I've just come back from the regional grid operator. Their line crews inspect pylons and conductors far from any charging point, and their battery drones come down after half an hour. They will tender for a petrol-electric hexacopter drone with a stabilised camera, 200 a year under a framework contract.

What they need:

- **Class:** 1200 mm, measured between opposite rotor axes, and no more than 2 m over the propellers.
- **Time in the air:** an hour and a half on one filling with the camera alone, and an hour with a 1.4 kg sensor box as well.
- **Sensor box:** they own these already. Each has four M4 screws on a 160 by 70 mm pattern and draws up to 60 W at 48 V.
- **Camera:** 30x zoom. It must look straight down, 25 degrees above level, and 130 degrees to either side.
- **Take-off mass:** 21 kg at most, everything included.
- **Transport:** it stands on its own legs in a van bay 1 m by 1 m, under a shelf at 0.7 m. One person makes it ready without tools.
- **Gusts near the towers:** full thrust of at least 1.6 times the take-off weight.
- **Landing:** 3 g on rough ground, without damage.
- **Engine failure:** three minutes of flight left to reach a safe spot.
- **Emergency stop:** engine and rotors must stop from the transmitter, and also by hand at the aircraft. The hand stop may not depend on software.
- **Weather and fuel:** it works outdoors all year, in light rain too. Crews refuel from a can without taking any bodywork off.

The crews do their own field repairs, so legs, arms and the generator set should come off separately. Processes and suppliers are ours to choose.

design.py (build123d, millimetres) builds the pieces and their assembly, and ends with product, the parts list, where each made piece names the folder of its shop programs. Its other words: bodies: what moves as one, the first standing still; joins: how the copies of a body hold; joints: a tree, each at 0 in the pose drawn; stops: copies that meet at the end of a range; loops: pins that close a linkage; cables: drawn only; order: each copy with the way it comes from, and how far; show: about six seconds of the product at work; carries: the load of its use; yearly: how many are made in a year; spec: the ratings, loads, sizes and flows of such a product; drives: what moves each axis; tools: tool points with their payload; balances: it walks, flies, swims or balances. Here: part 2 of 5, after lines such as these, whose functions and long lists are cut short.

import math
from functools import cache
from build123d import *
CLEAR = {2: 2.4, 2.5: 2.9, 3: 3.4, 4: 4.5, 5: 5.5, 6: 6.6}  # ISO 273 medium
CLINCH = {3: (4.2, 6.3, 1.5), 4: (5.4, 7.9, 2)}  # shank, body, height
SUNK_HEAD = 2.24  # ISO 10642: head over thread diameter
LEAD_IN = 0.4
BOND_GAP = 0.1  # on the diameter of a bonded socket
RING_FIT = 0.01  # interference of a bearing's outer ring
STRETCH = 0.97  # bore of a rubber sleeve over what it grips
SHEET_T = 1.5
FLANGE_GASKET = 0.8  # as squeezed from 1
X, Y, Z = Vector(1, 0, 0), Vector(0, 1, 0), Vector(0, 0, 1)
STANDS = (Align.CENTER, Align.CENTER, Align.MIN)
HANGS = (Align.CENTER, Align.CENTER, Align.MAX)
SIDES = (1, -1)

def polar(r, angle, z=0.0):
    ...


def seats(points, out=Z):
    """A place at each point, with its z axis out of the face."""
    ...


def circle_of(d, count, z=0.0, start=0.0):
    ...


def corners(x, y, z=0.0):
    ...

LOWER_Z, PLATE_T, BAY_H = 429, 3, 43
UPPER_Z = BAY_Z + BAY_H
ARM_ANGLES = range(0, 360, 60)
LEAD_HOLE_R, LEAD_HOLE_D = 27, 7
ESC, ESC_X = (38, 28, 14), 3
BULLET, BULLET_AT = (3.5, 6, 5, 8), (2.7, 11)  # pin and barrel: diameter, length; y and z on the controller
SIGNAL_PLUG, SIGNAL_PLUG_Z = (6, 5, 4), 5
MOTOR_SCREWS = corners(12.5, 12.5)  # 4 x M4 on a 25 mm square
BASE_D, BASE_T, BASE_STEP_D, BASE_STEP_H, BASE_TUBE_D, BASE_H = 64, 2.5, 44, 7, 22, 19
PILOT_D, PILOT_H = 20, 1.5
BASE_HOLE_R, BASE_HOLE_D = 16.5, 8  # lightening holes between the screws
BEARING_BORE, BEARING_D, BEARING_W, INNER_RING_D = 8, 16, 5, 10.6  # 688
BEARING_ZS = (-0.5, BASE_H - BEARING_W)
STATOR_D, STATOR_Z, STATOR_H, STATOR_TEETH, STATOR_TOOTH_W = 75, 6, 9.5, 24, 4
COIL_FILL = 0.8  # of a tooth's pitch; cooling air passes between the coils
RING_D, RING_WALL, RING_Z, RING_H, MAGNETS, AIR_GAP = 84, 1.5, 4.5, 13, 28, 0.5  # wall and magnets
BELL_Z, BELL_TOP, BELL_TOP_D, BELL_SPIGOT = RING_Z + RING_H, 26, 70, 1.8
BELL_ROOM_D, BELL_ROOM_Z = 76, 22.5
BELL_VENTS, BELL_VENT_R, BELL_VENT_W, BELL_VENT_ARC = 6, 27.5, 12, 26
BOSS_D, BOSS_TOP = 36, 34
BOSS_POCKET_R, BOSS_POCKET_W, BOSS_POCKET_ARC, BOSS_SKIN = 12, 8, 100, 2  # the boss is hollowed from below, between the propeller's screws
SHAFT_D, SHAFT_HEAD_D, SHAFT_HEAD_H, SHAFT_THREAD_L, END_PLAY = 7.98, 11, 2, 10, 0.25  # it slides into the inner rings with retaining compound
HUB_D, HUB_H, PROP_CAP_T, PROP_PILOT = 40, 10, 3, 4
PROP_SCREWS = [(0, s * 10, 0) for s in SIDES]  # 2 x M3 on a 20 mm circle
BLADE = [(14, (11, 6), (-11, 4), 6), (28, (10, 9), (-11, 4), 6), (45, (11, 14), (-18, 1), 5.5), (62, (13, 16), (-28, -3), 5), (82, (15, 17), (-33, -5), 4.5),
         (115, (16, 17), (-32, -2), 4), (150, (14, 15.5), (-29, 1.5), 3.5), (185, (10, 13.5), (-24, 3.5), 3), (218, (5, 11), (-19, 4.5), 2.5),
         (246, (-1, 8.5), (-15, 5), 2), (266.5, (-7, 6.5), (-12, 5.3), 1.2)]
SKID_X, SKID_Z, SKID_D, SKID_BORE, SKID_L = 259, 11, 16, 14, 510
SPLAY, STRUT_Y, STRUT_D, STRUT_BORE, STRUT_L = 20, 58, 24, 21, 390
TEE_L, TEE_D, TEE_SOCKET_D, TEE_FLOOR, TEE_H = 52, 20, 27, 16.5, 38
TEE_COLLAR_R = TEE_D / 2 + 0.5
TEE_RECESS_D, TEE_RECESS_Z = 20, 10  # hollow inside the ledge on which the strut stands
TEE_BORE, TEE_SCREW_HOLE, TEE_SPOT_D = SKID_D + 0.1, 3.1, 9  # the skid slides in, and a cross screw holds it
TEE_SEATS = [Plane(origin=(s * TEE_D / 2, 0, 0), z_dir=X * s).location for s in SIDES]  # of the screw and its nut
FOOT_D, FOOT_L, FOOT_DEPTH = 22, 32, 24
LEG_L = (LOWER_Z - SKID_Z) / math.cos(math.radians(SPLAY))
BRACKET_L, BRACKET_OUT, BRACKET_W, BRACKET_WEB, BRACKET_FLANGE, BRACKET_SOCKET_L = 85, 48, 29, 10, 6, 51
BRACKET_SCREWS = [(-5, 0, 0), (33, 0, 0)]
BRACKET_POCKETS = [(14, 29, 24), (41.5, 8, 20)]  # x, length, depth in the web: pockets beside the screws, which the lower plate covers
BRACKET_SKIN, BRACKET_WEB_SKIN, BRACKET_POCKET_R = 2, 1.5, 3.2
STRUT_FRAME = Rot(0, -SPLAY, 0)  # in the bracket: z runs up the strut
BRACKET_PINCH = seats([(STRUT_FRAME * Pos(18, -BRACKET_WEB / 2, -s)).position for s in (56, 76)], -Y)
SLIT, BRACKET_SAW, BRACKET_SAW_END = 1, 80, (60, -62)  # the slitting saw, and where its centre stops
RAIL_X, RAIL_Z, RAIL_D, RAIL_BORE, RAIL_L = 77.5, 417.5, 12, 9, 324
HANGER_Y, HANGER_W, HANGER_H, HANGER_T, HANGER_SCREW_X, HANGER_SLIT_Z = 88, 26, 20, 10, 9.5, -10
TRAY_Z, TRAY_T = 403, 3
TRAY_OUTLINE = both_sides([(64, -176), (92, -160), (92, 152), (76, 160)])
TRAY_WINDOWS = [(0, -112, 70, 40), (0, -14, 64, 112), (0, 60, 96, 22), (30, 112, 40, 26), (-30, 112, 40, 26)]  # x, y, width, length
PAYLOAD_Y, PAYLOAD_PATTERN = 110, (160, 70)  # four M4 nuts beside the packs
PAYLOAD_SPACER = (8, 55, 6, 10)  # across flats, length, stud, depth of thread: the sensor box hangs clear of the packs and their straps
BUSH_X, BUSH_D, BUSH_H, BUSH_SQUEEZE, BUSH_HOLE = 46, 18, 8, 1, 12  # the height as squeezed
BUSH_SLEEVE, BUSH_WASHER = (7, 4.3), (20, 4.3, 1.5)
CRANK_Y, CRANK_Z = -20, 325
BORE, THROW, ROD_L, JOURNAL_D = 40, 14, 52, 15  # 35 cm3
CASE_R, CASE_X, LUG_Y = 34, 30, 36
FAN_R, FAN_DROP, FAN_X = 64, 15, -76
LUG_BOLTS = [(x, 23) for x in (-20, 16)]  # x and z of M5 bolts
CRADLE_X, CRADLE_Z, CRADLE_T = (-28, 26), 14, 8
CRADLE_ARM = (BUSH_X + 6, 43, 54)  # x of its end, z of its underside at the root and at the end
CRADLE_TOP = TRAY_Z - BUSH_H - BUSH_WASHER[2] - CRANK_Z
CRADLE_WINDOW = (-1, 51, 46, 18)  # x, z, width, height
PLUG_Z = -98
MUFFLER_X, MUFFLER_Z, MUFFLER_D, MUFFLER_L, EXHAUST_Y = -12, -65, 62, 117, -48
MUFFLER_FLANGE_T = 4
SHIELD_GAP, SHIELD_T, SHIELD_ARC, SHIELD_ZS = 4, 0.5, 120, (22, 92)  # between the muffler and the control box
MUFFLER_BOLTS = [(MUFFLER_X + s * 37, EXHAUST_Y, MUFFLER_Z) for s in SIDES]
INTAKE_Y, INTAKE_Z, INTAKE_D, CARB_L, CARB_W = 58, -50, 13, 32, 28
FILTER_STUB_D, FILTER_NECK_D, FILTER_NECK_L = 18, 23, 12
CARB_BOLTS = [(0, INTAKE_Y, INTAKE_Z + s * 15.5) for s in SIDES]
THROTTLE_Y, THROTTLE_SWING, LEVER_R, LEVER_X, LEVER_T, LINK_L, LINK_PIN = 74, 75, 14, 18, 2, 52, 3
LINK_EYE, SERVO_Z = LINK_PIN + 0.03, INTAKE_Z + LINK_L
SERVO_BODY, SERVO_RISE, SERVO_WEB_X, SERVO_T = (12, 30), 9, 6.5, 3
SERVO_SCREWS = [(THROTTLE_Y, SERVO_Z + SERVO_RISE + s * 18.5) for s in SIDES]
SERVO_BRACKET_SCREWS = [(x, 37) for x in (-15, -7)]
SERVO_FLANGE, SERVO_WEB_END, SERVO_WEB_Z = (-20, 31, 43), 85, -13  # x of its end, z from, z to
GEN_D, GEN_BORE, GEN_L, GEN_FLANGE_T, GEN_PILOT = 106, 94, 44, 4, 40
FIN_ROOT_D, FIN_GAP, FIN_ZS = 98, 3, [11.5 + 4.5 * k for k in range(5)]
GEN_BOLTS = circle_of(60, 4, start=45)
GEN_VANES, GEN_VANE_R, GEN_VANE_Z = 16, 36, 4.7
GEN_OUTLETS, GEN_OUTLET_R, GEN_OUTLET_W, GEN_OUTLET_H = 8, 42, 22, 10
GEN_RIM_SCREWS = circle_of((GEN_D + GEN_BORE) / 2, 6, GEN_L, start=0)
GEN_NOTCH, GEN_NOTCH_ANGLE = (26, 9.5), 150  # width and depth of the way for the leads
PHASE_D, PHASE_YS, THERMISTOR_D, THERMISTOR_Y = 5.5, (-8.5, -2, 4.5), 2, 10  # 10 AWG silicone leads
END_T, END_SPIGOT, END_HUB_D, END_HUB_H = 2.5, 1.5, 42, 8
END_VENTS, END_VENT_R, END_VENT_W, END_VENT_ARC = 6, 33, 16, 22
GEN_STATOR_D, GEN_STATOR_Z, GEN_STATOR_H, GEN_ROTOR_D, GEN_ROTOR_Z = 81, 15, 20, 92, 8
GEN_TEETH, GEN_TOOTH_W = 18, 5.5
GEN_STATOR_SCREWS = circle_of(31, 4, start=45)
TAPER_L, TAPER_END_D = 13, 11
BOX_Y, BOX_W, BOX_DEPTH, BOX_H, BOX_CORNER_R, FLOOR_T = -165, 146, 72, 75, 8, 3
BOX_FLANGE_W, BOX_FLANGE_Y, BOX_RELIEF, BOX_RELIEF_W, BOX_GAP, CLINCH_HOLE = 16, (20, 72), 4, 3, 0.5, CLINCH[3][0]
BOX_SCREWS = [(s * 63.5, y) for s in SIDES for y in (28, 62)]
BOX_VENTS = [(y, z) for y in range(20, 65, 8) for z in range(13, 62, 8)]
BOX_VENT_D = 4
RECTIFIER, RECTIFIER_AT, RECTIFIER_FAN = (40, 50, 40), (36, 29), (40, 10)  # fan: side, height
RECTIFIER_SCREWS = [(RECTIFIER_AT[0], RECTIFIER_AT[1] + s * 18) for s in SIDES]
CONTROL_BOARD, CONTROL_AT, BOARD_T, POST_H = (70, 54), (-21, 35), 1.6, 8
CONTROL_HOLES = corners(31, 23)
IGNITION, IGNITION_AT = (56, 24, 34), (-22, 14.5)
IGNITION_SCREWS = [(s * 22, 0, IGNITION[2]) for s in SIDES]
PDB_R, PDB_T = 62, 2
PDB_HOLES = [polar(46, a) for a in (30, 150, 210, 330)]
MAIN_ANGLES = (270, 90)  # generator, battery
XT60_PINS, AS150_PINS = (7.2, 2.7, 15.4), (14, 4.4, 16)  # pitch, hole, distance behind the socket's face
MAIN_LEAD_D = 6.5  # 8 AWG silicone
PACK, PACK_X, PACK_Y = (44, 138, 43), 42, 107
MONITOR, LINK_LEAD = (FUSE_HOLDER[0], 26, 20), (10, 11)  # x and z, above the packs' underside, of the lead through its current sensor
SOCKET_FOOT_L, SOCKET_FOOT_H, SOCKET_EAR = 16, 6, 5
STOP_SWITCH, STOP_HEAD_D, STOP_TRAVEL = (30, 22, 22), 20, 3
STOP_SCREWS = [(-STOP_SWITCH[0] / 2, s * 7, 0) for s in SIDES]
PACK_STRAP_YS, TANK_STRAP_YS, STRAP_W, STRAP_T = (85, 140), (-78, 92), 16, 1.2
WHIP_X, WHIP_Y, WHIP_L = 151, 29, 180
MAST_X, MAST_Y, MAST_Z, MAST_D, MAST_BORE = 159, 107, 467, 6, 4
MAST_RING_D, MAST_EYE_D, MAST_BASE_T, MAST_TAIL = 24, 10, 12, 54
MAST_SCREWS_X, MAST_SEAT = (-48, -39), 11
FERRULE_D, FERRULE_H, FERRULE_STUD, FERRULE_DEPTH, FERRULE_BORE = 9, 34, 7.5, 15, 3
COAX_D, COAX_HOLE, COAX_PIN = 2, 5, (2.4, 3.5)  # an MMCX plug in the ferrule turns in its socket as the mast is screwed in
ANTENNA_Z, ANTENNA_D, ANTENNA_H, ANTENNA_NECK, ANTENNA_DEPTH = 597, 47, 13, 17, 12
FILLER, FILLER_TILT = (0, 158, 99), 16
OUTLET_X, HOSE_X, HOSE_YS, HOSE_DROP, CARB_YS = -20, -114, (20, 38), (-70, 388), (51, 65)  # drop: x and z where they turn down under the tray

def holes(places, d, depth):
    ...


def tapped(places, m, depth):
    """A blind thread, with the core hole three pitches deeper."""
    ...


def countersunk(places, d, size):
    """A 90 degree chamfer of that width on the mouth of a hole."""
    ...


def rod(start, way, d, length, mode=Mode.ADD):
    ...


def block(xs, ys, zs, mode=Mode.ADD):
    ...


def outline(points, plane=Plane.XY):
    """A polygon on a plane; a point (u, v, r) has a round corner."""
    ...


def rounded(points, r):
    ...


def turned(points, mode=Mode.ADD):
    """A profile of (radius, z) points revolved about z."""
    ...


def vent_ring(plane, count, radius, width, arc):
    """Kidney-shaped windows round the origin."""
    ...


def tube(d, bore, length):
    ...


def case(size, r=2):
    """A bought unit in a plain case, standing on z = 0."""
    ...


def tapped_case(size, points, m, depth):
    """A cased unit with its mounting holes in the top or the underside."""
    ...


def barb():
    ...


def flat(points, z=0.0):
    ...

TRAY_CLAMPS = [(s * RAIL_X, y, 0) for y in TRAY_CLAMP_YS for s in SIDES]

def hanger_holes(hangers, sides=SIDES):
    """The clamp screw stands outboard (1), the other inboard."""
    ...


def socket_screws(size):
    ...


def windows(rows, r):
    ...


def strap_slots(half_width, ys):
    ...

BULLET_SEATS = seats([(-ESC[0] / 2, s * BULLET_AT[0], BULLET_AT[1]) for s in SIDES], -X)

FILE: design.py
SIGNAL_SEAT = Pos(-ESC[0] / 2, 0, SIGNAL_PLUG_Z)


def make_speed_controller():
    with BuildPart() as part:
        add(case(ESC))
        holes(BULLET_SEATS, BULLET[0], BULLET[1] + 0.5)
        with Locations(SIGNAL_SEAT):
            Box(*SIGNAL_PLUG, mode=Mode.SUBTRACT)
    return part.part


def make_bullet():
    pin, pin_l, barrel, barrel_l = BULLET
    r = pin / 2 + 0.01
    with BuildPart() as part:
        turned([(0, -pin_l), (r - 0.5, -pin_l), (r, 0.5 - pin_l), (r, 0), (barrel / 2, 0), (barrel / 2, barrel_l), (0, barrel_l)])
    return part.part


def make_signal_plug():
    length, width, height = SIGNAL_PLUG
    with BuildPart() as part:
        Box(length, width + 0.04, height + 0.04)
    return part.part


# ================================================================ rotor motor and propeller
def make_motor_base():
    seat, lower, upper = (BEARING_D - RING_FIT) / 2, BEARING_ZS[0] + BEARING_W, BEARING_ZS[1]
    pilot, neck = PILOT_D / 2, (BASE_TUBE_D - 0.05) / 2
    with BuildPart() as part:
        turned([(seat + 0.3, -PILOT_H), (pilot - 0.3, -PILOT_H), (pilot, 0.3 - PILOT_H), (pilot, 0), (BASE_D / 2, 0), (BASE_D / 2, BASE_T), (BASE_STEP_D / 2, BASE_T),
                (BASE_STEP_D / 2, BASE_STEP_H), (neck, BASE_STEP_H), (neck, BASE_H - LEAD_IN), (neck - LEAD_IN, BASE_H), (seat + 0.3, BASE_H), (seat, BASE_H - 0.3),
                (seat, upper), (seat - 1, upper), (seat - 1, lower), (seat, lower), (seat, 0.3 - PILOT_H)])
        holes(seats(MOTOR_SCREWS, -Z), 4, BASE_STEP_H)
        holes(seats(circle_of(2 * LEAD_HOLE_R, 4), -Z), LEAD_HOLE_D, BASE_T)
        holes(seats(circle_of(2 * BASE_HOLE_R, 4), -Z), BASE_HOLE_D, BASE_STEP_H)
    return part.part


def wound_stator(d, z, height, teeth, tooth_w, yoke, coil):
    """Teeth with their shoes and coils on a ring of that outside diameter. The coils widen outward with the slots."""
    shoe = 0.8 * math.pi * d / teeth
    with BuildPart() as part:
        with BuildSketch(Plane.XY.offset(z)):
            Circle(yoke / 2)
            with PolarLocations(d / 2, teeth):
                Rectangle(3, shoe)
            with PolarLocations((d + yoke) / 4, teeth):
                Rectangle((d - yoke) / 2 + 1, tooth_w)
            Circle(d / 2, mode=Mode.INTERSECT)
            Circle(yoke / 2 - 3, mode=Mode.SUBTRACT)
        extrude(amount=height)
        with BuildSketch(Plane.XY.offset(z - coil)):
            with PolarLocations((d + yoke) / 4 - 0.7, teeth):
                Trapezoid(COIL_FILL * math.pi * (d - 4) / teeth, (d - yoke) / 2 - 2.6, 90 - COIL_FILL * 180 / teeth, rotation=90)
        extrude(amount=height + 2 * coil)
    return part.part


def make_motor_stator():
    with BuildPart() as part:
        add(wound_stator(STATOR_D, STATOR_Z, STATOR_H, STATOR_TEETH, STATOR_TOOTH_W, 52, 2.5))
        with BuildSketch(Plane.XY.offset(BASE_STEP_H)):
            Circle(BASE_TUBE_D / 2 + 3)
            with PolarLocations(18, 4):
                Rectangle(12, 5)
            Circle(BASE_TUBE_D / 2, mode=Mode.SUBTRACT)
        extrude(amount=STATOR_Z + STATOR_H - BASE_STEP_H)
    return part.part


def magnets(inner, outer, z, height, count):
    with BuildPart() as part:
        with BuildSketch(Plane.XY.offset(z)):
            with PolarLocations((inner + outer) / 2 + 0.25, count):
                Rectangle(outer - inner + 0.5, 1.6 * math.pi * inner / count)
        extrude(amount=height)
    return part.part


def make_motor_rotor():
    with BuildPart() as part:
        rod((0, 0, RING_Z), Z, RING_D, RING_H)
        rod((0, 0, RING_Z), Z, RING_D - 2 * RING_WALL, RING_H, Mode.SUBTRACT)
        add(magnets(STATOR_D / 2 + AIR_GAP, RING_D / 2 - RING_WALL, STATOR_Z - 0.5, STATOR_H + 0.5, MAGNETS))
    return part.part


BELL_SHOULDER = (40, 23)  # the middle of the bell's round edge
BELL_BORE = SHAFT_D - 0.02


def make_motor_bell():
    spigot, foot = (RING_D - 2 * RING_WALL - 0.05) / 2, BELL_Z - BELL_SPIGOT
    nose, head = INNER_RING_D / 2 - 0.1, (SHAFT_HEAD_D + 1) / 2
    with BuildPart() as part:
        with BuildSketch(Plane.XZ):
            with BuildLine():
                ThreePointArc((RING_D / 2, BELL_Z + 1), BELL_SHOULDER, (BELL_TOP_D / 2, BELL_TOP))
                Polyline((BELL_TOP_D / 2, BELL_TOP), (BOSS_D / 2, BELL_TOP), (BOSS_D / 2, BOSS_TOP), (head, BOSS_TOP), (head, BOSS_TOP - SHAFT_HEAD_H),
                         (BELL_BORE / 2 + 0.3, BOSS_TOP - SHAFT_HEAD_H), (BELL_BORE / 2, BOSS_TOP - SHAFT_HEAD_H - 0.3), (BELL_BORE / 2, BASE_H), (nose, BASE_H),
                         (nose, BELL_ROOM_Z),
                         (BELL_ROOM_D / 2, BELL_ROOM_Z), (BELL_ROOM_D / 2, foot), (spigot - 0.3, foot), (spigot, foot + 0.3), (spigot, BELL_Z), (RING_D / 2, BELL_Z),
                         (RING_D / 2, BELL_Z + 1))
            make_face()
        revolve(axis=Axis.Z)
        extrude(vent_ring(Plane.XY.offset(BELL_ROOM_Z), BELL_VENTS, BELL_VENT_R, BELL_VENT_W, BELL_VENT_ARC), BELL_TOP - BELL_ROOM_Z, dir=Z, mode=Mode.SUBTRACT)
        pockets = vent_ring(Plane.XY.offset(BELL_ROOM_Z), 2, BOSS_POCKET_R, BOSS_POCKET_W, BOSS_POCKET_ARC)
        extrude(pockets, BOSS_TOP - BOSS_SKIN - BELL_ROOM_Z, dir=Z, mode=Mode.SUBTRACT)
        holes(seats(flat(PROP_SCREWS, BOSS_TOP)), 3, BOSS_TOP - BELL_ROOM_Z)
    return part.part


SHAFT_END = BEARING_ZS[0] - END_PLAY
SHAFT_TOP = BOSS_TOP + HUB_H + PROP_CAP_T - 0.5


def make_motor_shaft():
    r, head, pilot = SHAFT_D / 2, SHAFT_HEAD_D / 2, (PROP_PILOT - 0.05) / 2
    with BuildPart() as part:
        turned([(0, SHAFT_END), (r - 0.3, SHAFT_END), (r, SHAFT_END + 0.3), (r, BOSS_TOP - SHAFT_HEAD_H), (head, BOSS_TOP - SHAFT_HEAD_H), (head, BOSS_TOP - 0.3),
                (pilot, BOSS_TOP - 0.3), (pilot, SHAFT_TOP - LEAD_IN), (pilot - LEAD_IN, SHAFT_TOP), (0, SHAFT_TOP)])
        tapped(seats([(0, 0, SHAFT_END)], -Z), 5, SHAFT_THREAD_L)
    return part.part


def blade_section(r, leading, trailing, thickness, hand):
    nose, tail = Vector(r, hand * leading[0], leading[1]), Vector(r, hand * trailing[0], trailing[1])
    up = (X.cross(nose - tail) * hand).normalized() * thickness
    back = [nose + (tail - nose) * s + up * h
            for s, h in ((1, 0.06), (0.7, 0.5), (0.35, 0.72), (0.08, 0.42), (0, 0), (0.08, -0.26), (0.35, -0.28), (0.7, -0.14), (1, -0.06))]
    return Wire([Edge.make_spline(back), Edge.make_line(back[-1], back[0])])


@cache
def make_propeller(hand):
    """hand 1 turns anticlockwise seen from above, -1 clockwise."""
    blade = Solid.make_loft([blade_section(*row, hand) for row in BLADE])
    with BuildPart() as part:
        Cylinder(HUB_D / 2, HUB_H, align=STANDS)
        with PolarLocations(0, 2):
            add(blade)
        rod((0, 0, HUB_H), Z, HUB_D + 1, PROP_CAP_T, Mode.SUBTRACT)
        holes(seats([(0, 0, HUB_H)]), PROP_PILOT, HUB_H)
        holes(seats(flat(PROP_SCREWS, HUB_H)), 3.2, HUB_H)
    return part.part


def make_propeller_cap():
    with BuildPart() as part:
        turned([(PROP_PILOT / 2 + 0.1, 0), (HUB_D / 2, 0), (HUB_D / 2, PROP_CAP_T, 2), (PROP_PILOT / 2 + 0.1, PROP_CAP_T)])
        places = seats(flat(PROP_SCREWS, PROP_CAP_T))
        holes(places, CLEAR[3], PROP_CAP_T)
        countersunk(places, CLEAR[3], (3 * SUNK_HEAD - CLEAR[3]) / 2)
    return part.part


# ================================================================ landing gear
def along_strut(across, down):
    p = (STRUT_FRAME * Pos(across, 0, -down)).position
    return (p.X, p.Z)


def make_leg_bracket():
    half, slant = BRACKET_W / 2, math.radians(SPLAY)
    corner = (BRACKET_OUT, (BRACKET_OUT * math.sin(slant) - BRACKET_L) / math.cos(slant))
    inner = -half / math.cos(slant)
    with BuildPart() as part:
        web = outline([(inner, 0), (BRACKET_OUT, 0), (*corner, 2), along_strut(0, BRACKET_L), along_strut(0, BRACKET_L - BRACKET_SOCKET_L),
                       along_strut(-half, BRACKET_L - BRACKET_SOCKET_L)], Plane.XZ)
        extrude(web, BRACKET_WEB / 2, both=True)
        extrude(outline([(inner, 0), (BRACKET_OUT, 0), (BRACKET_OUT, -BRACKET_FLANGE), (inner + BRACKET_FLANGE * math.tan(slant), -BRACKET_FLANGE)], Plane.XZ),
                half, both=True)
        mouth = STRUT_FRAME * Pos(0, 0, -BRACKET_L)
        extrude(outline([(-half, -half, 10), (half, -half), (half, half), (-half, half, 10)], Plane(mouth)), BRACKET_SOCKET_L)
        holes([mouth * Rot(180, 0, 0)], STRUT_D, BRACKET_L - LEG_L + TEE_FLOOR + STRUT_L)
        countersunk([mouth * Rot(180, 0, 0)], STRUT_D, LEAD_IN)
        with BuildSketch(Plane.XZ):
            with Locations((BRACKET_SAW_END[0], BRACKET_SAW_END[1] - BRACKET_SAW / 2)):
                SlotCenterToCenter(BRACKET_SAW, BRACKET_SAW, rotation=90)
        extrude(amount=SLIT / 2, both=True, mode=Mode.SUBTRACT)
        holes(BRACKET_PINCH, 3, BRACKET_WEB)
        holes(BRACKET_PINCH, CLEAR[3], BRACKET_WEB / 2)
        tapped(seats(BRACKET_SCREWS), 4, 13)
        for x, length, depth in BRACKET_POCKETS:
            extrude(windows([(x, 0, length, BRACKET_W - 2 * BRACKET_SKIN)], BRACKET_POCKET_R), BRACKET_FLANGE - BRACKET_SKIN, dir=-Z, mode=Mode.SUBTRACT)
            extrude(windows([(x, 0, length, BRACKET_WEB - 2 * BRACKET_WEB_SKIN)], BRACKET_POCKET_R), depth, dir=-Z, mode=Mode.SUBTRACT)
    return part.part


def make_skid_tee():
    """The skid runs along y, the strut up z."""
    half, r = TEE_SOCKET_D / 2, TEE_COLLAR_R
    with BuildPart() as part:
        rod((0, -TEE_L / 2, 0), Y, TEE_D, TEE_L)
        with BuildSketch(Plane.XZ):
            with BuildLine():
                ThreePointArc(polar(r, 190), (0, -r), polar(r, -10))
                Polyline(polar(r, -10), (half, 20), (half, TEE_H), (-half, TEE_H), (-half, 20), polar(r, 190))
            make_face()
        extrude(amount=half, both=True)
        with BuildSketch(Plane.XY.offset(r)):
            Rectangle(TEE_L, TEE_L)
            Circle(half - 0.2, mode=Mode.SUBTRACT)
        extrude(amount=TEE_H, mode=Mode.SUBTRACT)
        ends = [*seats([(0, TEE_L / 2, 0)], Y), *seats([(0, -TEE_L / 2, 0)], -Y)]
        holes(ends[:1], TEE_BORE, TEE_L)
        countersunk(ends, TEE_BORE, LEAD_IN)
        mouth = seats([(0, 0, TEE_H)])
        holes(mouth, STRUT_D + BOND_GAP, TEE_H - TEE_FLOOR)
        countersunk(mouth, STRUT_D + BOND_GAP, 0.3)
        holes(mouth, TEE_RECESS_D, TEE_H - TEE_RECESS_Z)
        holes([p * Pos(0, 0, half) for p in TEE_SEATS], TEE_SPOT_D, half)
        holes(TEE_SEATS[:1], TEE_SCREW_HOLE, TEE_D)
    return part.part


def make_skid():
    """It runs along y, with x as on its tees."""
    with BuildPart() as part:
        rod((0, -SKID_L / 2, 0), Y, SKID_D, SKID_L)
        rod((0, -SKID_L / 2, 0), Y, SKID_BORE, SKID_L, Mode.SUBTRACT)
        holes([Pos(0, s * STRUT_Y) * TEE_SEATS[0] for s in SIDES], TEE_SCREW_HOLE, TEE_D)
    return part.part


def make_skid_cap():
    """Stretched over the skid's end, which lies at z = 0."""
    bore, tip = STRETCH * SKID_D / 2, FOOT_L - FOOT_DEPTH
    with BuildPart() as part:
        with BuildSketch(Plane.XZ):
            with BuildLine():
                Polyline((0, tip), (0, 0), (bore, 0), (bore, -FOOT_DEPTH), (bore + 1.4, -FOOT_DEPTH))
                TangentArc((FOOT_D / 2, tip - FOOT_D / 2), (bore + 1.4, -FOOT_DEPTH), tangent=(0, -1))
                RadiusArc((FOOT_D / 2, tip - FOOT_D / 2), (0, tip), -FOOT_D / 2)
            make_face()
        revolve(axis=Axis.Z)
    return part.part


# ================================================================ rails, tray, engine mounts and cradle
def make_rail_hanger():
    half, z = HANGER_W / 2, RAIL_Z - LOWER_Z
    with BuildPart() as part:
        extrude(outline([(-half, 0), (half, 0), (half, -HANGER_H, 1.5), (-half, -HANGER_H, 6)], Plane.XZ), HANGER_T / 2, both=True)
        mouths = [*seats([(0, HANGER_T / 2, z)], Y), *seats([(0, -HANGER_T / 2, z)], -Y)]
        holes(mouths[:1], RAIL_D, HANGER_T)
        countersunk(mouths, RAIL_D, 0.3)
        block((0, half), (-HANGER_T, HANGER_T), (HANGER_SLIT_Z - SLIT / 2, HANGER_SLIT_Z + SLIT / 2), Mode.SUBTRACT)
        tapped(seats([(-HANGER_SCREW_X, 0, 0)]), 3, 8)
        holes(seats([(HANGER_SCREW_X, 0, 0)]), CLEAR[3], -HANGER_SLIT_Z)
        holes(seats([(HANGER_SCREW_X, 0, 0)]), 3, HANGER_H)
    return part.part


def make_damper_bush():
    """Its pilot enters the tray at z = 0; it is drawn into its washer by the squeeze."""
    bore, pilot, top = BUSH_SLEEVE[0] / 2, BUSH_HOLE / 2 + 0.1, BUSH_H + BUSH_SQUEEZE
    with BuildPart() as part:
        turned([(bore, 0.1 - TRAY_T / 2), (pilot, 0.1 - TRAY_T / 2), (pilot, 0), (BUSH_D / 2, 0), (BUSH_D / 2 - 1, top), (bore, top)])
    return part.part


CRADLE_HOLES = [(sx * BUSH_X, CRANK_Y + sy * (LUG_Y + CRADLE_T / 2)) for sy in SIDES for sx in SIDES]
PAYLOAD_HOLES = [(x, PAYLOAD_Y + y) for x, y, _ in corners(*[span / 2 for span in PAYLOAD_PATTERN])]
BOX_HOLES = [(x, BOX_Y + y) for x, y in BOX_SCREWS]
IGNITION_HOLES = [(IGNITION_AT[0] + x, BOX_Y + IGNITION_AT[1] + y) for x, y, _ in IGNITION_SCREWS]
PACKS_HALF = PACK_X + PACK[0] / 2


def make_engine_tray():
    with BuildPart() as part:
        extrude(outline(rounded(TRAY_OUTLINE, 4)), TRAY_T)
        extrude(windows([*TRAY_WINDOWS, *strap_slots(PACKS_HALF, PACK_STRAP_YS)], 8), TRAY_T, mode=Mode.SUBTRACT)
        holes(seats(flat([*hanger_holes(TRAY_CLAMPS), *BOX_HOLES, *IGNITION_HOLES], TRAY_T)), CLEAR[3], TRAY_T)
        holes(seats(flat(CRADLE_HOLES, TRAY_T)), BUSH_HOLE, TRAY_T)
        holes(seats(flat(PAYLOAD_HOLES, TRAY_T)), CLINCH[4][0], TRAY_T)
    return part.part


@cache
def make_payload_spacer():
    """It stands on z = 0, the tray's underside, with its stud in the nut behind."""
    across, length, stud, depth = PAYLOAD_SPACER
    with BuildPart() as part:
        with BuildSketch():
            RegularPolygon(across / 2, 6, major_radius=False)
        extrude(amount=length)
        rod((0, 0, 0), -Z, 4, stud)
        holes(seats([(0, 0, length)]), 4, depth)
    return part.part


def make_cradle_plate():
    """x and z as on the engine."""
    (left, right), (end, root, tip) = CRADLE_X, CRADLE_ARM
    side = [(left, CRADLE_Z, 6), (right, CRADLE_Z, 6), (right, root, 6), (end, tip, 3), (end, CRADLE_TOP), (-end, CRADLE_TOP), (-end, tip, 3), (left, root, 6)]
    with BuildPart() as part:
        extrude(outline(side, Plane.XZ), CRADLE_T / 2, both=True)
        extrude(Plane.XZ * windows([CRADLE_WINDOW], 6), CRADLE_T, both=True, mode=Mode.SUBTRACT)
        holes(seats([(x, CRADLE_T / 2, z) for x, z in LUG_BOLTS], Y), CLEAR[5], CRADLE_T)
        holes(seats([(x, CRADLE_T / 2, z) for x, z in SERVO_BRACKET_SCREWS], Y), 3, CRADLE_T)
        tapped(seats([(s * BUSH_X, 0, CRADLE_TOP) for s in SIDES]), 4, 9.5)
    return part.part


# ================================================================ engine
FIN_ZS_ENGINE = [PLUG_Z + 5.5 * k for k in range(10)]
WEB_X = (5, 12)
EXHAUST = Plane(origin=(MUFFLER_X, EXHAUST_Y + FLANGE_GASKET, MUFFLER_Z), x_dir=X, z_dir=-Y)
INTAKE = Plane(origin=(0, INTAKE_Y - FLANGE_GASKET, INTAKE_Z), x_dir=Z, z_dir=Y)
EXHAUST_FLANGE, INTAKE_FLANGE = (74, 14, 28), (22, 22, 22)  # between the ends' centres, width, boss


def flange_outline(plane, length, width, boss):
    with BuildSketch(plane) as sketch:
        SlotCenterToCenter(length, width)
        if boss > width:
            Circle(boss / 2)
    return sketch.sketch


def flange_gasket(flange, port, bolts, m):
    with BuildPart() as part:
        extrude(flange_outline(Plane.XY, *flange), FLANGE_GASKET)
        rod((0, 0, 0), Z, port, FLANGE_GASKET, Mode.SUBTRACT)
        holes(seats([(s * math.dist(*bolts) / 2, 0, FLANGE_GASKET) for s in SIDES]), CLEAR[m], FLANGE_GASKET)
    return part.part


def make_engine():
    with BuildPart() as part:
        rod((-CASE_X, 0, 0), X, 2 * CASE_R, 2 * CASE_X)
        rod((CASE_X - 3, 0, 0), X, 72, 3)
        rod((CASE_X, 0, 0), X, GEN_PILOT - 0.05, 3)
        block((-CASE_X, CRADLE_X[1]), (-LUG_Y, LUG_Y), (CRADLE_Z, 32))
        # inverted cylinder
        rod((0, 0, PLUG_Z), Z, 48, -PLUG_Z - 20)
        for z in FIN_ZS_ENGINE:
            extrude(Plane.XY.offset(z) * windows([(0, 0, 58, 70)], 12), 1.6)
        rod((0, 0, PLUG_Z), -Z, 14, 8)
        rod((0, 0, PLUG_Z), -Z, 8, 22)
        # fan housing
        rod((FAN_X, 0, -FAN_DROP), X, 2 * FAN_R, -CASE_X - FAN_X - 2)
        fillet(part.edges().filter_by(GeomType.CIRCLE).group_by(Axis.X)[0], 3)
        rod((-CASE_X - 3, 0, 0), X, 2 * CASE_R, 4)
        # exhaust and intake flanges
        extrude(flange_outline(EXHAUST, *EXHAUST_FLANGE), -9)
        rod(EXHAUST.origin + X * 3, Y, 20, 31)
        extrude(flange_outline(INTAKE, *INTAKE_FLANGE), 20 - INTAKE.origin.Y)
        rod((FAN_X + 2.5, 0, -FAN_DROP), X, 2 * FAN_R - 5, 37, Mode.SUBTRACT)
        extrude(vent_ring(Plane.YZ.offset(FAN_X), 8, 30, 10, 20), 3, dir=X, mode=Mode.SUBTRACT)
        block((-CASE_X - 7, -CASE_X - 2), (-24, 24), (-70, -42), Mode.SUBTRACT)
        rod((-WEB_X[1] - 0.2, 0, 0), X, 56, 2 * WEB_X[1] + 0.4, Mode.SUBTRACT)
        rod((FAN_X + 5, 0, 0), X, JOURNAL_D + 0.06, -2 * FAN_X, Mode.SUBTRACT)
        rod((0, 0, -10), -Z, BORE, THROW + ROD_L + 10, Mode.SUBTRACT)
        rod((MUFFLER_X + 3, EXHAUST_Y, MUFFLER_Z), Y, 14, 36, Mode.SUBTRACT)
        rod((0, INTAKE_Y, INTAKE_Z), -Y, INTAKE_D, INTAKE_Y - 10, Mode.SUBTRACT)
        for place, m, depth in ENGINE_THREADS:
            holes([place], m, depth)
    return part.part


GENERATOR = Plane(origin=(CASE_X, 0, 0), x_dir=Y, z_dir=X).location  # on the engine
LUG_SEATS = [p for s in SIDES for p in seats([(x, s * LUG_Y, z) for x, z in LUG_BOLTS], Y * s)]
ENGINE_THREADS = [*[(p, 5, 11) for p in LUG_SEATS], *[(GENERATOR * p, 5, 9) for p in seats(GEN_BOLTS)],
                  *[(p * Pos(0, 0, -FLANGE_GASKET), m, depth) for bolts, out, m, depth in ((MUFFLER_BOLTS, -Y, 5, 9), (CARB_BOLTS, Y, 4, 11)) for p in seats(bolts, out)]]
CRANK_NUT_Z = GEN_ROTOR_Z + TAPER_L


def crank_taper(grow=0.0):
    """The generator's seat on the crank with its key, in the generator's frame."""
    with BuildPart() as part:
        with Locations((0, 0, GEN_ROTOR_Z)):
            Cone(7, TAPER_END_D / 2, TAPER_L, align=STANDS)
        block((0, 7.5 + grow), (-1.5, 1.5), (GEN_ROTOR_Z + (0 if grow else 3), CRANK_NUT_Z - (0 if grow else 2)))
    return part.part

def make_crankshaft():
    with BuildPart() as part:
        for s, end in zip(SIDES, (CASE_X + GEN_ROTOR_Z, -FAN_X - 8)):
            rod((s * WEB_X[0], 0, 0), X * s, 46, WEB_X[1] - WEB_X[0])
            rod((s * WEB_X[1], 0, 0), X * s, JOURNAL_D, end - WEB_X[1])
        rod((-WEB_X[0], 0, -THROW), X, 11, 2 * WEB_X[0])
        # flywheel with its fan
        rod((-44, 0, 0), X, 88, 4)
        with Locations(Plane.YZ.offset(-44)):
            with PolarLocations(33, 12):
                Box(20, 2, 22, align=HANGS)
        add(GENERATOR * crank_taper())
        block((CASE_X + CRANK_NUT_Z - 0.5, CASE_X + CRANK_NUT_Z), (-10, 10), (-10, 10), Mode.SUBTRACT)
        rod((CASE_X + CRANK_NUT_Z - 0.5, 0, 0), X, 8, 10)
    return part.part


def make_connecting_rod():
    with BuildPart() as part:
        rod((-4.9, 0, 0), X, 18, 9.8)
        rod((-4.9, 0, -ROD_L), X, 14, 9.8)
        block((-2.5, 2.5), (-4, 4), (-ROD_L, 0))
        rod((-5, 0, 0), X, 11.06, 10, Mode.SUBTRACT)
        rod((-5, 0, -ROD_L), X, 9.06, 10, Mode.SUBTRACT)
    return part.part


def make_piston():
    with BuildPart() as part:
        rod((0, 0, -16), Z, BORE - 0.08, 28)
        block((-5.2, 5.2), (-14, 14), (-12, 12), Mode.SUBTRACT)
        rod((0, 0, 7), Z, BORE - 4, 5, Mode.SUBTRACT)
        rod((-6, 0, 0), X, 9, 12)
    return part.part


def make_spark_plug_cap():
    with BuildPart() as part:
        turned([(4 * STRETCH, -9), (5, -9), (5, -20), (7, -23), (7, -34, 4), (0, -34), (0, -22), (4 * STRETCH, -22)])
    return part.part


def make_muffler():
    """z runs forward from the exhaust flange, y up."""
    r, start = MUFFLER_D / 2, 10
    with BuildPart() as part:
        extrude(flange_outline(Plane.XY, *EXHAUST_FLANGE), MUFFLER_FLANGE_T)
        turned([(0, 0), (12, 0), (12, start), (r, start + 4, 5), (r, MUFFLER_L, r - 6), (0, MUFFLER_L)])
        rod((-13, -20, 26), -Y, 12, 24)
        with BuildSketch(Plane.XY.offset(SHIELD_ZS[0])):
            SlotArc(Edge.make_circle(r + SHIELD_GAP, start_angle=90 - SHIELD_ARC / 2, end_angle=90 + SHIELD_ARC / 2), SHIELD_T)
        extrude(amount=SHIELD_ZS[1] - SHIELD_ZS[0])
        for z in (SHIELD_ZS[0] + 8, SHIELD_ZS[1] - 8):
            for angle in (50, 130):
                rod(polar(r - 0.5, angle, z), polar(1, angle), 4, SHIELD_GAP + 0.5)
        turned([(0, 0), (10, 0), (10, start + 1), (r - 1, start + 5, 4), (r - 1, MUFFLER_L - 1, r - 7), (0, MUFFLER_L - 1)], Mode.SUBTRACT)
        rod((-13, -18, 26), -Y, 10, 27, Mode.SUBTRACT)
        holes(seats([(x - MUFFLER_X, 0, 0) for x, _, _ in MUFFLER_BOLTS], -Z), CLEAR[5], MUFFLER_FLANGE_T)
    return part.part


CARB_NIPPLES = [(-CARB_W / 2, y - CRANK_Y, INTAKE_Z - 9) for y in CARB_YS]


def make_carburettor():
    half, rear, stub = CARB_W / 2, INTAKE_Y + CARB_L, FILTER_NECK_L + 2
    with BuildPart() as part:
        block((-half, half), (INTAKE_Y, rear), (INTAKE_Z - 21, INTAKE_Z + 21))
        chamfer(part.edges().filter_by(Axis.Y), 4)
        rod((0, rear, INTAKE_Z), Y, FILTER_STUB_D, stub)
        rod((half, THROTTLE_Y, INTAKE_Z), X, 9, LEVER_X - half - 0.2)
        with Locations(*seats(CARB_NIPPLES, -X)):
            add(barb())
        rod((0, INTAKE_Y, INTAKE_Z), Y, INTAKE_D, CARB_L + stub, Mode.SUBTRACT)
        rod((-half + 2, THROTTLE_Y, INTAKE_Z), X, 4.06, CARB_W + 4, Mode.SUBTRACT)
        holes(seats(CARB_BOLTS, -Y), CLEAR[4], CARB_L)
    return part.part


CLIP_X = LEVER_X + LEVER_T + SHEET_T + 0.2
IDLE = polar(LEVER_R, -THROTTLE_SWING / 2)[:2]  # y and z of a lever's pin


def lever():
    """An arm on the x axis, with a grooved pin for the link."""
    with BuildPart() as part:
        with BuildSketch(Plane.YZ.offset(LEVER_X)):
            SlotCenterPoint((IDLE[0] / 2, IDLE[1] / 2), IDLE, 7)
        extrude(amount=LEVER_T)
        rod((LEVER_X, *IDLE), X, LINK_PIN, CLIP_X - LEVER_X)
        rod((CLIP_X, *IDLE), X, 2.3, 0.65)
        rod((CLIP_X + 0.65, *IDLE), X, LINK_PIN, 1)
    return part.part


def make_throttle():
    with BuildPart() as part:
        add(lever())
        rod((2.1 - CARB_W / 2, 0, 0), X, 4, LEVER_X + CARB_W / 2 - 2.1)
        with Locations(Rot(100, 0, 0)):
            Cylinder(INTAKE_D / 2 - 0.15, 0.8)
    return part.part


def make_air_filter():
    bore, r = STRETCH * FILTER_STUB_D / 2, FILTER_NECK_D / 2
    body = [(r, 0), (26, 2), (26, 6), (24, 6), (24, 26), (20, 30), (0, 30), (0, 27), (18, 25), (18, 5), (bore, 3)]
    with BuildPart() as part:
        turned([(bore, 0), (r, 0), *[(x, FILTER_NECK_L + z) for x, z in body]])
    return part.part


SERVO_TOP_X = 14


def make_throttle_servo():
    """Its output lies on the x axis."""
    width, height = SERVO_BODY
    tab = SERVO_WEB_X + SERVO_T
    with BuildPart() as part:
        block((SERVO_TOP_X - 28, SERVO_TOP_X), (-width / 2, width / 2), (SERVO_RISE - height / 2, SERVO_RISE + height / 2))
        block((tab, tab + 2), (-width / 2, width / 2), (SERVO_RISE - 21, SERVO_RISE + 21))
        rod((SERVO_TOP_X, 0, 0), X, 11, LEVER_X - SERVO_TOP_X - 0.2)
        rod((6, 0, 0), X, 5.06, 14, Mode.SUBTRACT)
        rod((4, 0, 0), X, 7.2, 2, Mode.SUBTRACT)
        holes(seats([(tab + 2, 0, z - SERVO_Z) for _, z in SERVO_SCREWS], X), CLEAR[2], 2)
    return part.part


def make_servo_horn():
    with BuildPart() as part:
        add(lever())
        rod((5, 0, 0), X, 5, LEVER_X - 5)
        rod((4.1, 0, 0), X, 7, 1.8)
    return part.part


def make_throttle_link():
    with BuildPart() as part:
        with BuildSketch():
            with Locations((LINK_L / 2, 0)):
                SlotCenterToCenter(LINK_L, 8)
            with Locations((0, 0), (LINK_L, 0)):
                Circle(LINK_EYE / 2, mode=Mode.SUBTRACT)
        extrude(amount=SHEET_T)
    return part.part


SERVO_BRACKET_Y = LUG_Y + CRADLE_T
SERVO_WINDOW = (THROTTLE_Y, SERVO_Z + SERVO_RISE, SERVO_BODY[0] + 0.6, SERVO_BODY[1] + 0.6)
SERVO_WEB_START = 58


def make_servo_bracket():
    """In the engine's frame."""
    (end, low, high), y, x, t = SERVO_FLANGE, SERVO_BRACKET_Y, SERVO_WEB_X, SERVO_T
    with BuildPart() as part:
        section = [(end, y), (x + t, y, 2 * t), (x + t, SERVO_WEB_START), (x, SERVO_WEB_START), (x, y + t, t), (end, y + t)]
        extrude(outline(section, Plane.XY.offset(low)), high - low)
        web = [(SERVO_WEB_START, low), (SERVO_WEB_START + 5, SERVO_WEB_Z), (SERVO_WEB_END, SERVO_WEB_Z, 3), (SERVO_WEB_END, high, 3), (SERVO_WEB_START, high)]
        extrude(outline(web, Plane.YZ.offset(x)), t)
        wy, wz, width, height = SERVO_WINDOW
        block((x, x + t), (wy - width / 2, wy + width / 2), (wz - height / 2, wz + height / 2), Mode.SUBTRACT)
        holes(seats([(x + t, *p) for p in SERVO_SCREWS], X), 2, t)
        holes(seats([(px, y, pz) for px, pz in SERVO_BRACKET_SCREWS], -Y), CLEAR[3], t)
    return part.part


# ================================================================ generator
def make_generator_housing():
    r, bore, pilot = GEN_D / 2, GEN_BORE / 2, GEN_PILOT / 2
    fins = [p for z in FIN_ZS for p in ((r, z), (FIN_ROOT_D / 2, z), (FIN_ROOT_D / 2, z + FIN_GAP), (r, z + FIN_GAP))]
    with BuildPart() as part:
        turned([(pilot + LEAD_IN, 0), (r - 1, 0), (r, 1), *fins, (r, GEN_L), (bore + LEAD_IN, GEN_L), (bore, GEN_L - LEAD_IN), (bore, GEN_FLANGE_T),
                (pilot, GEN_FLANGE_T), (pilot, LEAD_IN)])
        holes(seats(GEN_BOLTS, -Z), CLEAR[5], GEN_FLANGE_T)
        with BuildSketch():
            with PolarLocations(GEN_OUTLET_R + 10, GEN_OUTLETS, start_angle=180 / GEN_OUTLETS):
                RectangleRounded(20, GEN_OUTLET_W, 4.5)
        extrude(amount=GEN_OUTLET_H, mode=Mode.SUBTRACT)
        tapped(seats(GEN_RIM_SCREWS), 3, 7)
        with Locations(Rot(0, 0, GEN_NOTCH_ANGLE) * Pos(bore, 0, GEN_L)):
            Box(20, *GEN_NOTCH, align=HANGS, mode=Mode.SUBTRACT)
    return part.part


def make_generator_end_plate():
    """z = 0 is the face on the housing; the hub reaches in to the stator."""
    r, spigot, hub = GEN_D / 2, (GEN_BORE - 0.08) / 2, END_HUB_D / 2
    with BuildPart() as part:
        turned([(10, END_T), (r - LEAD_IN, END_T), (r, END_T - LEAD_IN), (r, 0), (spigot, 0), (spigot, LEAD_IN - END_SPIGOT), (spigot - LEAD_IN, -END_SPIGOT), (hub, -END_SPIGOT),
                (hub, -END_HUB_H), (11.95, -END_HUB_H), (11.95, -END_HUB_H - 1.6), (11.55, -END_HUB_H - 2), (10, -END_HUB_H - 2)])
        extrude(vent_ring(Plane.XY.offset(END_T), END_VENTS, END_VENT_R, END_VENT_W, END_VENT_ARC), END_T + END_SPIGOT, dir=-Z, mode=Mode.SUBTRACT)
        holes(seats(flat(GEN_RIM_SCREWS, END_T)), CLEAR[3], END_T)
        holes(seats(flat(GEN_STATOR_SCREWS, END_T)), CLEAR[4], END_T + END_HUB_H)
    return part.part


GEN_STATOR_TOP = GEN_L - END_HUB_H
GEN_LEAD_Z, GEN_LEAD_R = GEN_L - GEN_NOTCH[1] / 2, GEN_STATOR_D / 2 - 1
GEN_LEADS = [*[(y, PHASE_D) for y in PHASE_YS], (THERMISTOR_Y, THERMISTOR_D)]


def make_generator_stator():
    with BuildPart() as part:
        add(wound_stator(GEN_STATOR_D, GEN_STATOR_Z, GEN_STATOR_H, GEN_TEETH, GEN_TOOTH_W, 46, 2.5))
        add(tube(41.4, 24, GEN_STATOR_TOP - GEN_STATOR_Z + 1).moved(Pos(0, 0, GEN_STATOR_Z - 1)))
        # terminal block of the three phases and the thermistor
        with Locations(Rot(0, 0, GEN_NOTCH_ANGLE) * Pos(GEN_LEAD_R - 4, 0, GEN_LEAD_Z)):
            Box(8, GEN_NOTCH[0] - 2, PHASE_D)
        holes(seats(flat(GEN_STATOR_SCREWS, GEN_STATOR_TOP)), 4, 11)
    return part.part


def make_lead_grommet():
    """x runs out through the housing's notch; the end plate squeezes it."""
    (width, depth), inner = GEN_NOTCH, GEN_BORE / 2 + 0.1
    with BuildPart() as part:
        block((inner, GEN_D / 2 + 1), (-width / 2 - 0.2, width / 2 + 0.2), (GEN_L - depth - 0.4, GEN_L + 0.5))
        for y, d in GEN_LEADS:
            holes(seats([(inner, y, GEN_LEAD_Z)], -X), d, GEN_D)
    return part.part


def make_generator_rotor():
    r, top, back = GEN_ROTOR_D / 2, GEN_STATOR_Z + GEN_STATOR_H, GEN_ROTOR_Z + 1
    with BuildPart() as part:
        turned([(0, GEN_ROTOR_Z), (14, GEN_ROTOR_Z), (14, back), (r, back), (r, top), (r - 2.5, top), (r - 2.5, back + 2.5), (10.5, back + 2.5), (10.5, CRANK_NUT_Z),
                (0, CRANK_NUT_Z)])
        add(magnets(GEN_STATOR_D / 2 + AIR_GAP, r - 2.5, GEN_STATOR_Z, GEN_STATOR_H - 0.5, 20))
        with BuildSketch(Plane.XY.offset(GEN_VANE_Z)):
            with PolarLocations((GEN_VANE_R + r) / 2, GEN_VANES):
                Rectangle(r - GEN_VANE_R - 0.2, 1.2)
        extrude(amount=back - GEN_VANE_Z)
        add(crank_taper(0.2), mode=Mode.SUBTRACT)
        holes(seats(circle_of(52, 6, back), -Z), 19, 2.5)
    return part.part


# ================================================================ control box and boards
def make_control_box():
    half, t, r = BOX_W / 2, SHEET_T, BOX_CORNER_R
    front, rear = BOX_FLANGE_Y
    with BuildPart() as part:
        plan = [(-half, front), (-half, 0, r), (half, 0, r), (half, front), (half - t, front), (half - t, t, r - t), (t - half, t, r - t), (t - half, front)]
        extrude(outline(plan, Plane.XY.offset(BOX_GAP)), BOX_H - 2 * BOX_GAP)
        for s in SIDES:
            for zs in ((0, BOX_RELIEF), (BOX_H - BOX_RELIEF, BOX_H)):
                block((s * half, s * (half - t)), (front - BOX_RELIEF_W, front), zs, Mode.SUBTRACT)
            lip = half - BOX_FLANGE_W
            side = [(lip, 0), (half, 0, 2 * t), (half, BOX_H, 2 * t), (lip, BOX_H), (lip, BOX_H - t), (half - t, BOX_H - t, t), (half - t, t, t), (lip, t)]
            extrude(outline([(s * p[0], *p[1:]) for p in side], Plane.XZ.offset(-rear)), rear - front)
            holes(seats([(s * half, y, z) for y, z in BOX_VENTS], X * s), BOX_VENT_D, t)
        holes(seats(flat(BOX_SCREWS, BOX_H)), CLINCH_HOLE, BOX_H)
    return part.part


CONTROL_POSTS = [(CONTROL_AT[0] + x, CONTROL_AT[1] + y) for x, y, _ in CONTROL_HOLES]


def make_box_floor():
    half = BOX_W / 2
    with BuildPart() as part:
        extrude(outline([(-half, 0, BOX_CORNER_R), (half, 0, BOX_CORNER_R), (half, BOX_DEPTH, 2), (-half, BOX_DEPTH, 2)]), -FLOOR_T)
        holes(seats(flat([*BOX_SCREWS, *CONTROL_POSTS])), CLEAR[3], FLOOR_T)
        holes(seats(flat(RECTIFIER_SCREWS)), CLEAR[4], FLOOR_T)
    return part.part


RECTIFIER_HOLES = [(0, y - RECTIFIER_AT[1], 0) for _, y in RECTIFIER_SCREWS]


def make_rectifier():
    """The bridge lies in the base, the fan blows down on its fins, and the terminals stand behind them."""
    (width, length, height), (fan, fan_h) = RECTIFIER, RECTIFIER_FAN
    base, middle = 10, (fan - length) / 2
    with BuildPart() as part:
        add(tapped_case(RECTIFIER, RECTIFIER_HOLES, 4, 9))
        with Locations((0, middle, base)):
            with GridLocations(0, 4, 1, 9):
                Box(width, 2.8, height - base - fan_h, align=STANDS, mode=Mode.SUBTRACT)
        holes(seats([(0, middle, height)]), fan - 2, fan_h)
        rod((0, middle, height), -Z, fan / 2, fan_h)
    return part.part


def make_generator_board():
    with BuildPart() as part:
        with BuildSketch():
            RectangleRounded(*CONTROL_BOARD, 2)
            with Locations(*CONTROL_HOLES):
                Circle(1.6, mode=Mode.SUBTRACT)
        extrude(amount=BOARD_T)
    return part.part


def make_power_board():
    with BuildPart() as part:
        with BuildSketch():
            RegularPolygon(PDB_R, 12, major_radius=False, rotation=15)
            with Locations(*PDB_HOLES):
                Circle(1.6, mode=Mode.SUBTRACT)
            for angles, (pitch, hole, behind) in ((ARM_ANGLES, XT60_PINS), (MAIN_ANGLES, AS150_PINS)):
                with Locations(*[Rot(0, 0, a) * Pos(PDB_R - behind, s * pitch / 2) for a in angles for s in SIDES]):
                    Circle(hole / 2, mode=Mode.SUBTRACT)
        extrude(amount=PDB_T)
    return part.part


def keyed(width, height, z):
    """The section of a power connector: one end is bevelled, so that it goes in one way only."""
    w, key = width / 2, height / 3
    return outline([(-w, z), (w - key, z), (w, z + key), (w, z + height - key), (w - key, z + height), (-w, z + height)], Plane.YZ)


@cache
def xt_socket(length, width, height, _):
    with BuildPart() as part:
        extrude(keyed(width, height, 0), -length)
        extrude(keyed(width - 2, height - 2, 1), -7, mode=Mode.SUBTRACT)
    return part.part


@cache
def xt_plug(_, width, height, length):
    with BuildPart() as part:
        extrude(keyed(width, height, 0), length)
        extrude(keyed(width - 1.96, height - 1.96, 0.98), -6.5)
    return part.part


def held_socket(size):
    """A socket on a foot that is screwed to the plate."""
    screws = socket_screws(size)
    with BuildPart() as part:
        add(xt_socket(*size).moved(Pos(0, 0, SOCKET_FOOT_H)))
        with Locations((screws[0][0], 0)):
            Box(SOCKET_FOOT_L, size[1] + 2 * SOCKET_EAR, SOCKET_FOOT_H, align=STANDS)
        holes(seats(screws, -Z), 3, SOCKET_FOOT_H)
    return part.part


STOP_SEAT = seats([(0, 0, STOP_SWITCH[2] / 2)], X)


def make_stop_switch():
    with BuildPart() as part:
        add(case(STOP_SWITCH).moved(Pos(-STOP_SWITCH[0] / 2, 0)))
        holes(seats(STOP_SCREWS, -Z), 3, 6)
        holes(STOP_SEAT, 8.1, 7)
        holes([STOP_SEAT[0] * Pos(0, 0, -7)], 10.2, 2 + STOP_TRAVEL)
    return part.part


def make_stop_button():
    r = STOP_HEAD_D / 2
    with BuildPart() as part:
        turned([(0, -9), (5, -9), (5, -7), (4, -7), (4, STOP_TRAVEL), (r, STOP_TRAVEL), (r, STOP_TRAVEL + 6, 3), (0, STOP_TRAVEL + 7)])
    return part.part


def make_battery_monitor():
    """z = 0 is the packs' underside."""
    (x, z), low = LINK_LEAD, PACK[2] - MONITOR[2]
    with BuildPart() as part:
        add(case(MONITOR).moved(Pos(0, 0, low)))
        rod((-x, -5, z), Y, 17, 10)
        block((-x - 4, 4 - x), (-5, 5), (z, low))
        rod((-x, -5, z), Y, MAIN_LEAD_D + 1.5, 10, Mode.SUBTRACT)
    return part.part


def strap(points):
    """A closed webbing strap outside a section in x and z."""
    with BuildPart() as part:
        inside = outline(points, Plane.XZ)
        extrude(Face(inside.outer_wire().offset_2d(STRAP_T)), STRAP_W / 2, both=True)
        extrude(inside, STRAP_W / 2, both=True, mode=Mode.SUBTRACT)
    return part.part


def make_whip_aerial():
    with BuildPart() as part:
        turned([(0, 10), (3, 10), (3, 0), (4.5, 0), (4.5, -110), (2.5, -120), (2.5, -WHIP_L, 2), (0, -WHIP_L)])
    return part.part


def make_mast_base():
    """The origin is the middle of its ring."""
    top, r = UPPER_Z - MAST_Z, MAST_RING_D / 2
    with BuildPart() as part:
        with BuildSketch(Plane.XZ) as sketch:
            Circle(r)
            with Locations((-MAST_TAIL / 2, top - 5)):
                Rectangle(MAST_TAIL, 10)
            fillet([v for v in sketch.vertices() if v.X < 0 and abs(math.hypot(v.X, v.Y) - r) < 0.01], 3.5)
            with Locations((0, MAST_SEAT + r / 2)):
                Rectangle(2 * r, r, mode=Mode.SUBTRACT)
            with Locations((0, -2)):
                Circle(MAST_EYE_D / 2, mode=Mode.SUBTRACT)
        extrude(amount=MAST_BASE_T / 2, both=True)
        holes(seats([(0, 0, MAST_SEAT)]), 6, MAST_SEAT + 2)
        holes(seats([(0, 0, MAST_SEAT)]), COAX_HOLE, MAST_RING_D)
        holes(seats([(x, 0, top) for x in MAST_SCREWS_X]), 3, 10)
    return part.part


FERRULE_RELIEF = (4.6, 1.85)  # diameter and width


def make_mast_ferrule():
    r, bore, (neck, relief) = FERRULE_D / 2, (MAST_D + BOND_GAP) / 2, FERRULE_RELIEF
    with BuildPart() as part:
        turned([(FERRULE_BORE / 2, -FERRULE_STUD), (2.4, -FERRULE_STUD), (3, 0.6 - FERRULE_STUD), (3, -relief), (neck / 2, -relief), (neck / 2, 0), (r, 0),
                (r, FERRULE_H - 1), (r - 0.6, FERRULE_H), (bore, FERRULE_H), (bore, FERRULE_H - FERRULE_DEPTH), (FERRULE_BORE / 2, FERRULE_H - FERRULE_DEPTH)])
    return part.part


COAX_FACE = -FERRULE_STUD - 0.5  # in the ferrule's frame


def make_mast_plug():
    r, (pin, length) = FERRULE_BORE / 2 + 0.01, COAX_PIN
    with BuildPart() as part:
        turned([(0, COAX_FACE - length), (pin / 2, COAX_FACE - length), (pin / 2, COAX_FACE), (2, COAX_FACE), (2, -FERRULE_STUD), (r, -FERRULE_STUD), (r, 0), (0, 0)])
    return part.part


def make_mast_socket():
    """z = 0 is the underside of the base's ring."""
    r, top = COAX_HOLE / 2 + 0.01, MAST_RING_D / 2 + MAST_SEAT + COAX_FACE
    with BuildPart() as part:
        turned([(0, -1), (3.5, -1), (3.5, 0), (r, 0), (r, 5), (1.8, 5), (1.8, top), (0, top)])
        holes(seats([(0, 0, top)]), COAX_PIN[0], COAX_PIN[1] + 0.2)
    return part.part


def make_gnss_antenna():
    r, bore, top = ANTENNA_D / 2, (MAST_D + BOND_GAP) / 2, ANTENNA_NECK + ANTENNA_H
    with BuildPart() as part:
        turned([(bore, 0), (4, 0), (7, 9), (7, ANTENNA_NECK), (r, ANTENNA_NECK, 1.5), (r, top - 2, 3), (0, top), (0, ANTENNA_DEPTH), (bore, ANTENNA_DEPTH)])
    return part.part


# ================================================================ canopy and tank
FILLER_FRAME = Pos(*FILLER) * Rot(-FILLER_TILT, 0, 0)


def moved_in(points, inset):
    """The corners of an anticlockwise outline whose sides lie further in."""
    points = [Vector(p) for p in points]
    inward = [Z.cross(b - a).normalized() for a, b in zip(points, [*points[1:], points[0]])]
    return [tuple(p + (m + n) * inset / (1 + m.dot(n)))[:2] for p, m, n in zip(points, [inward[-1], *inward], inward)]
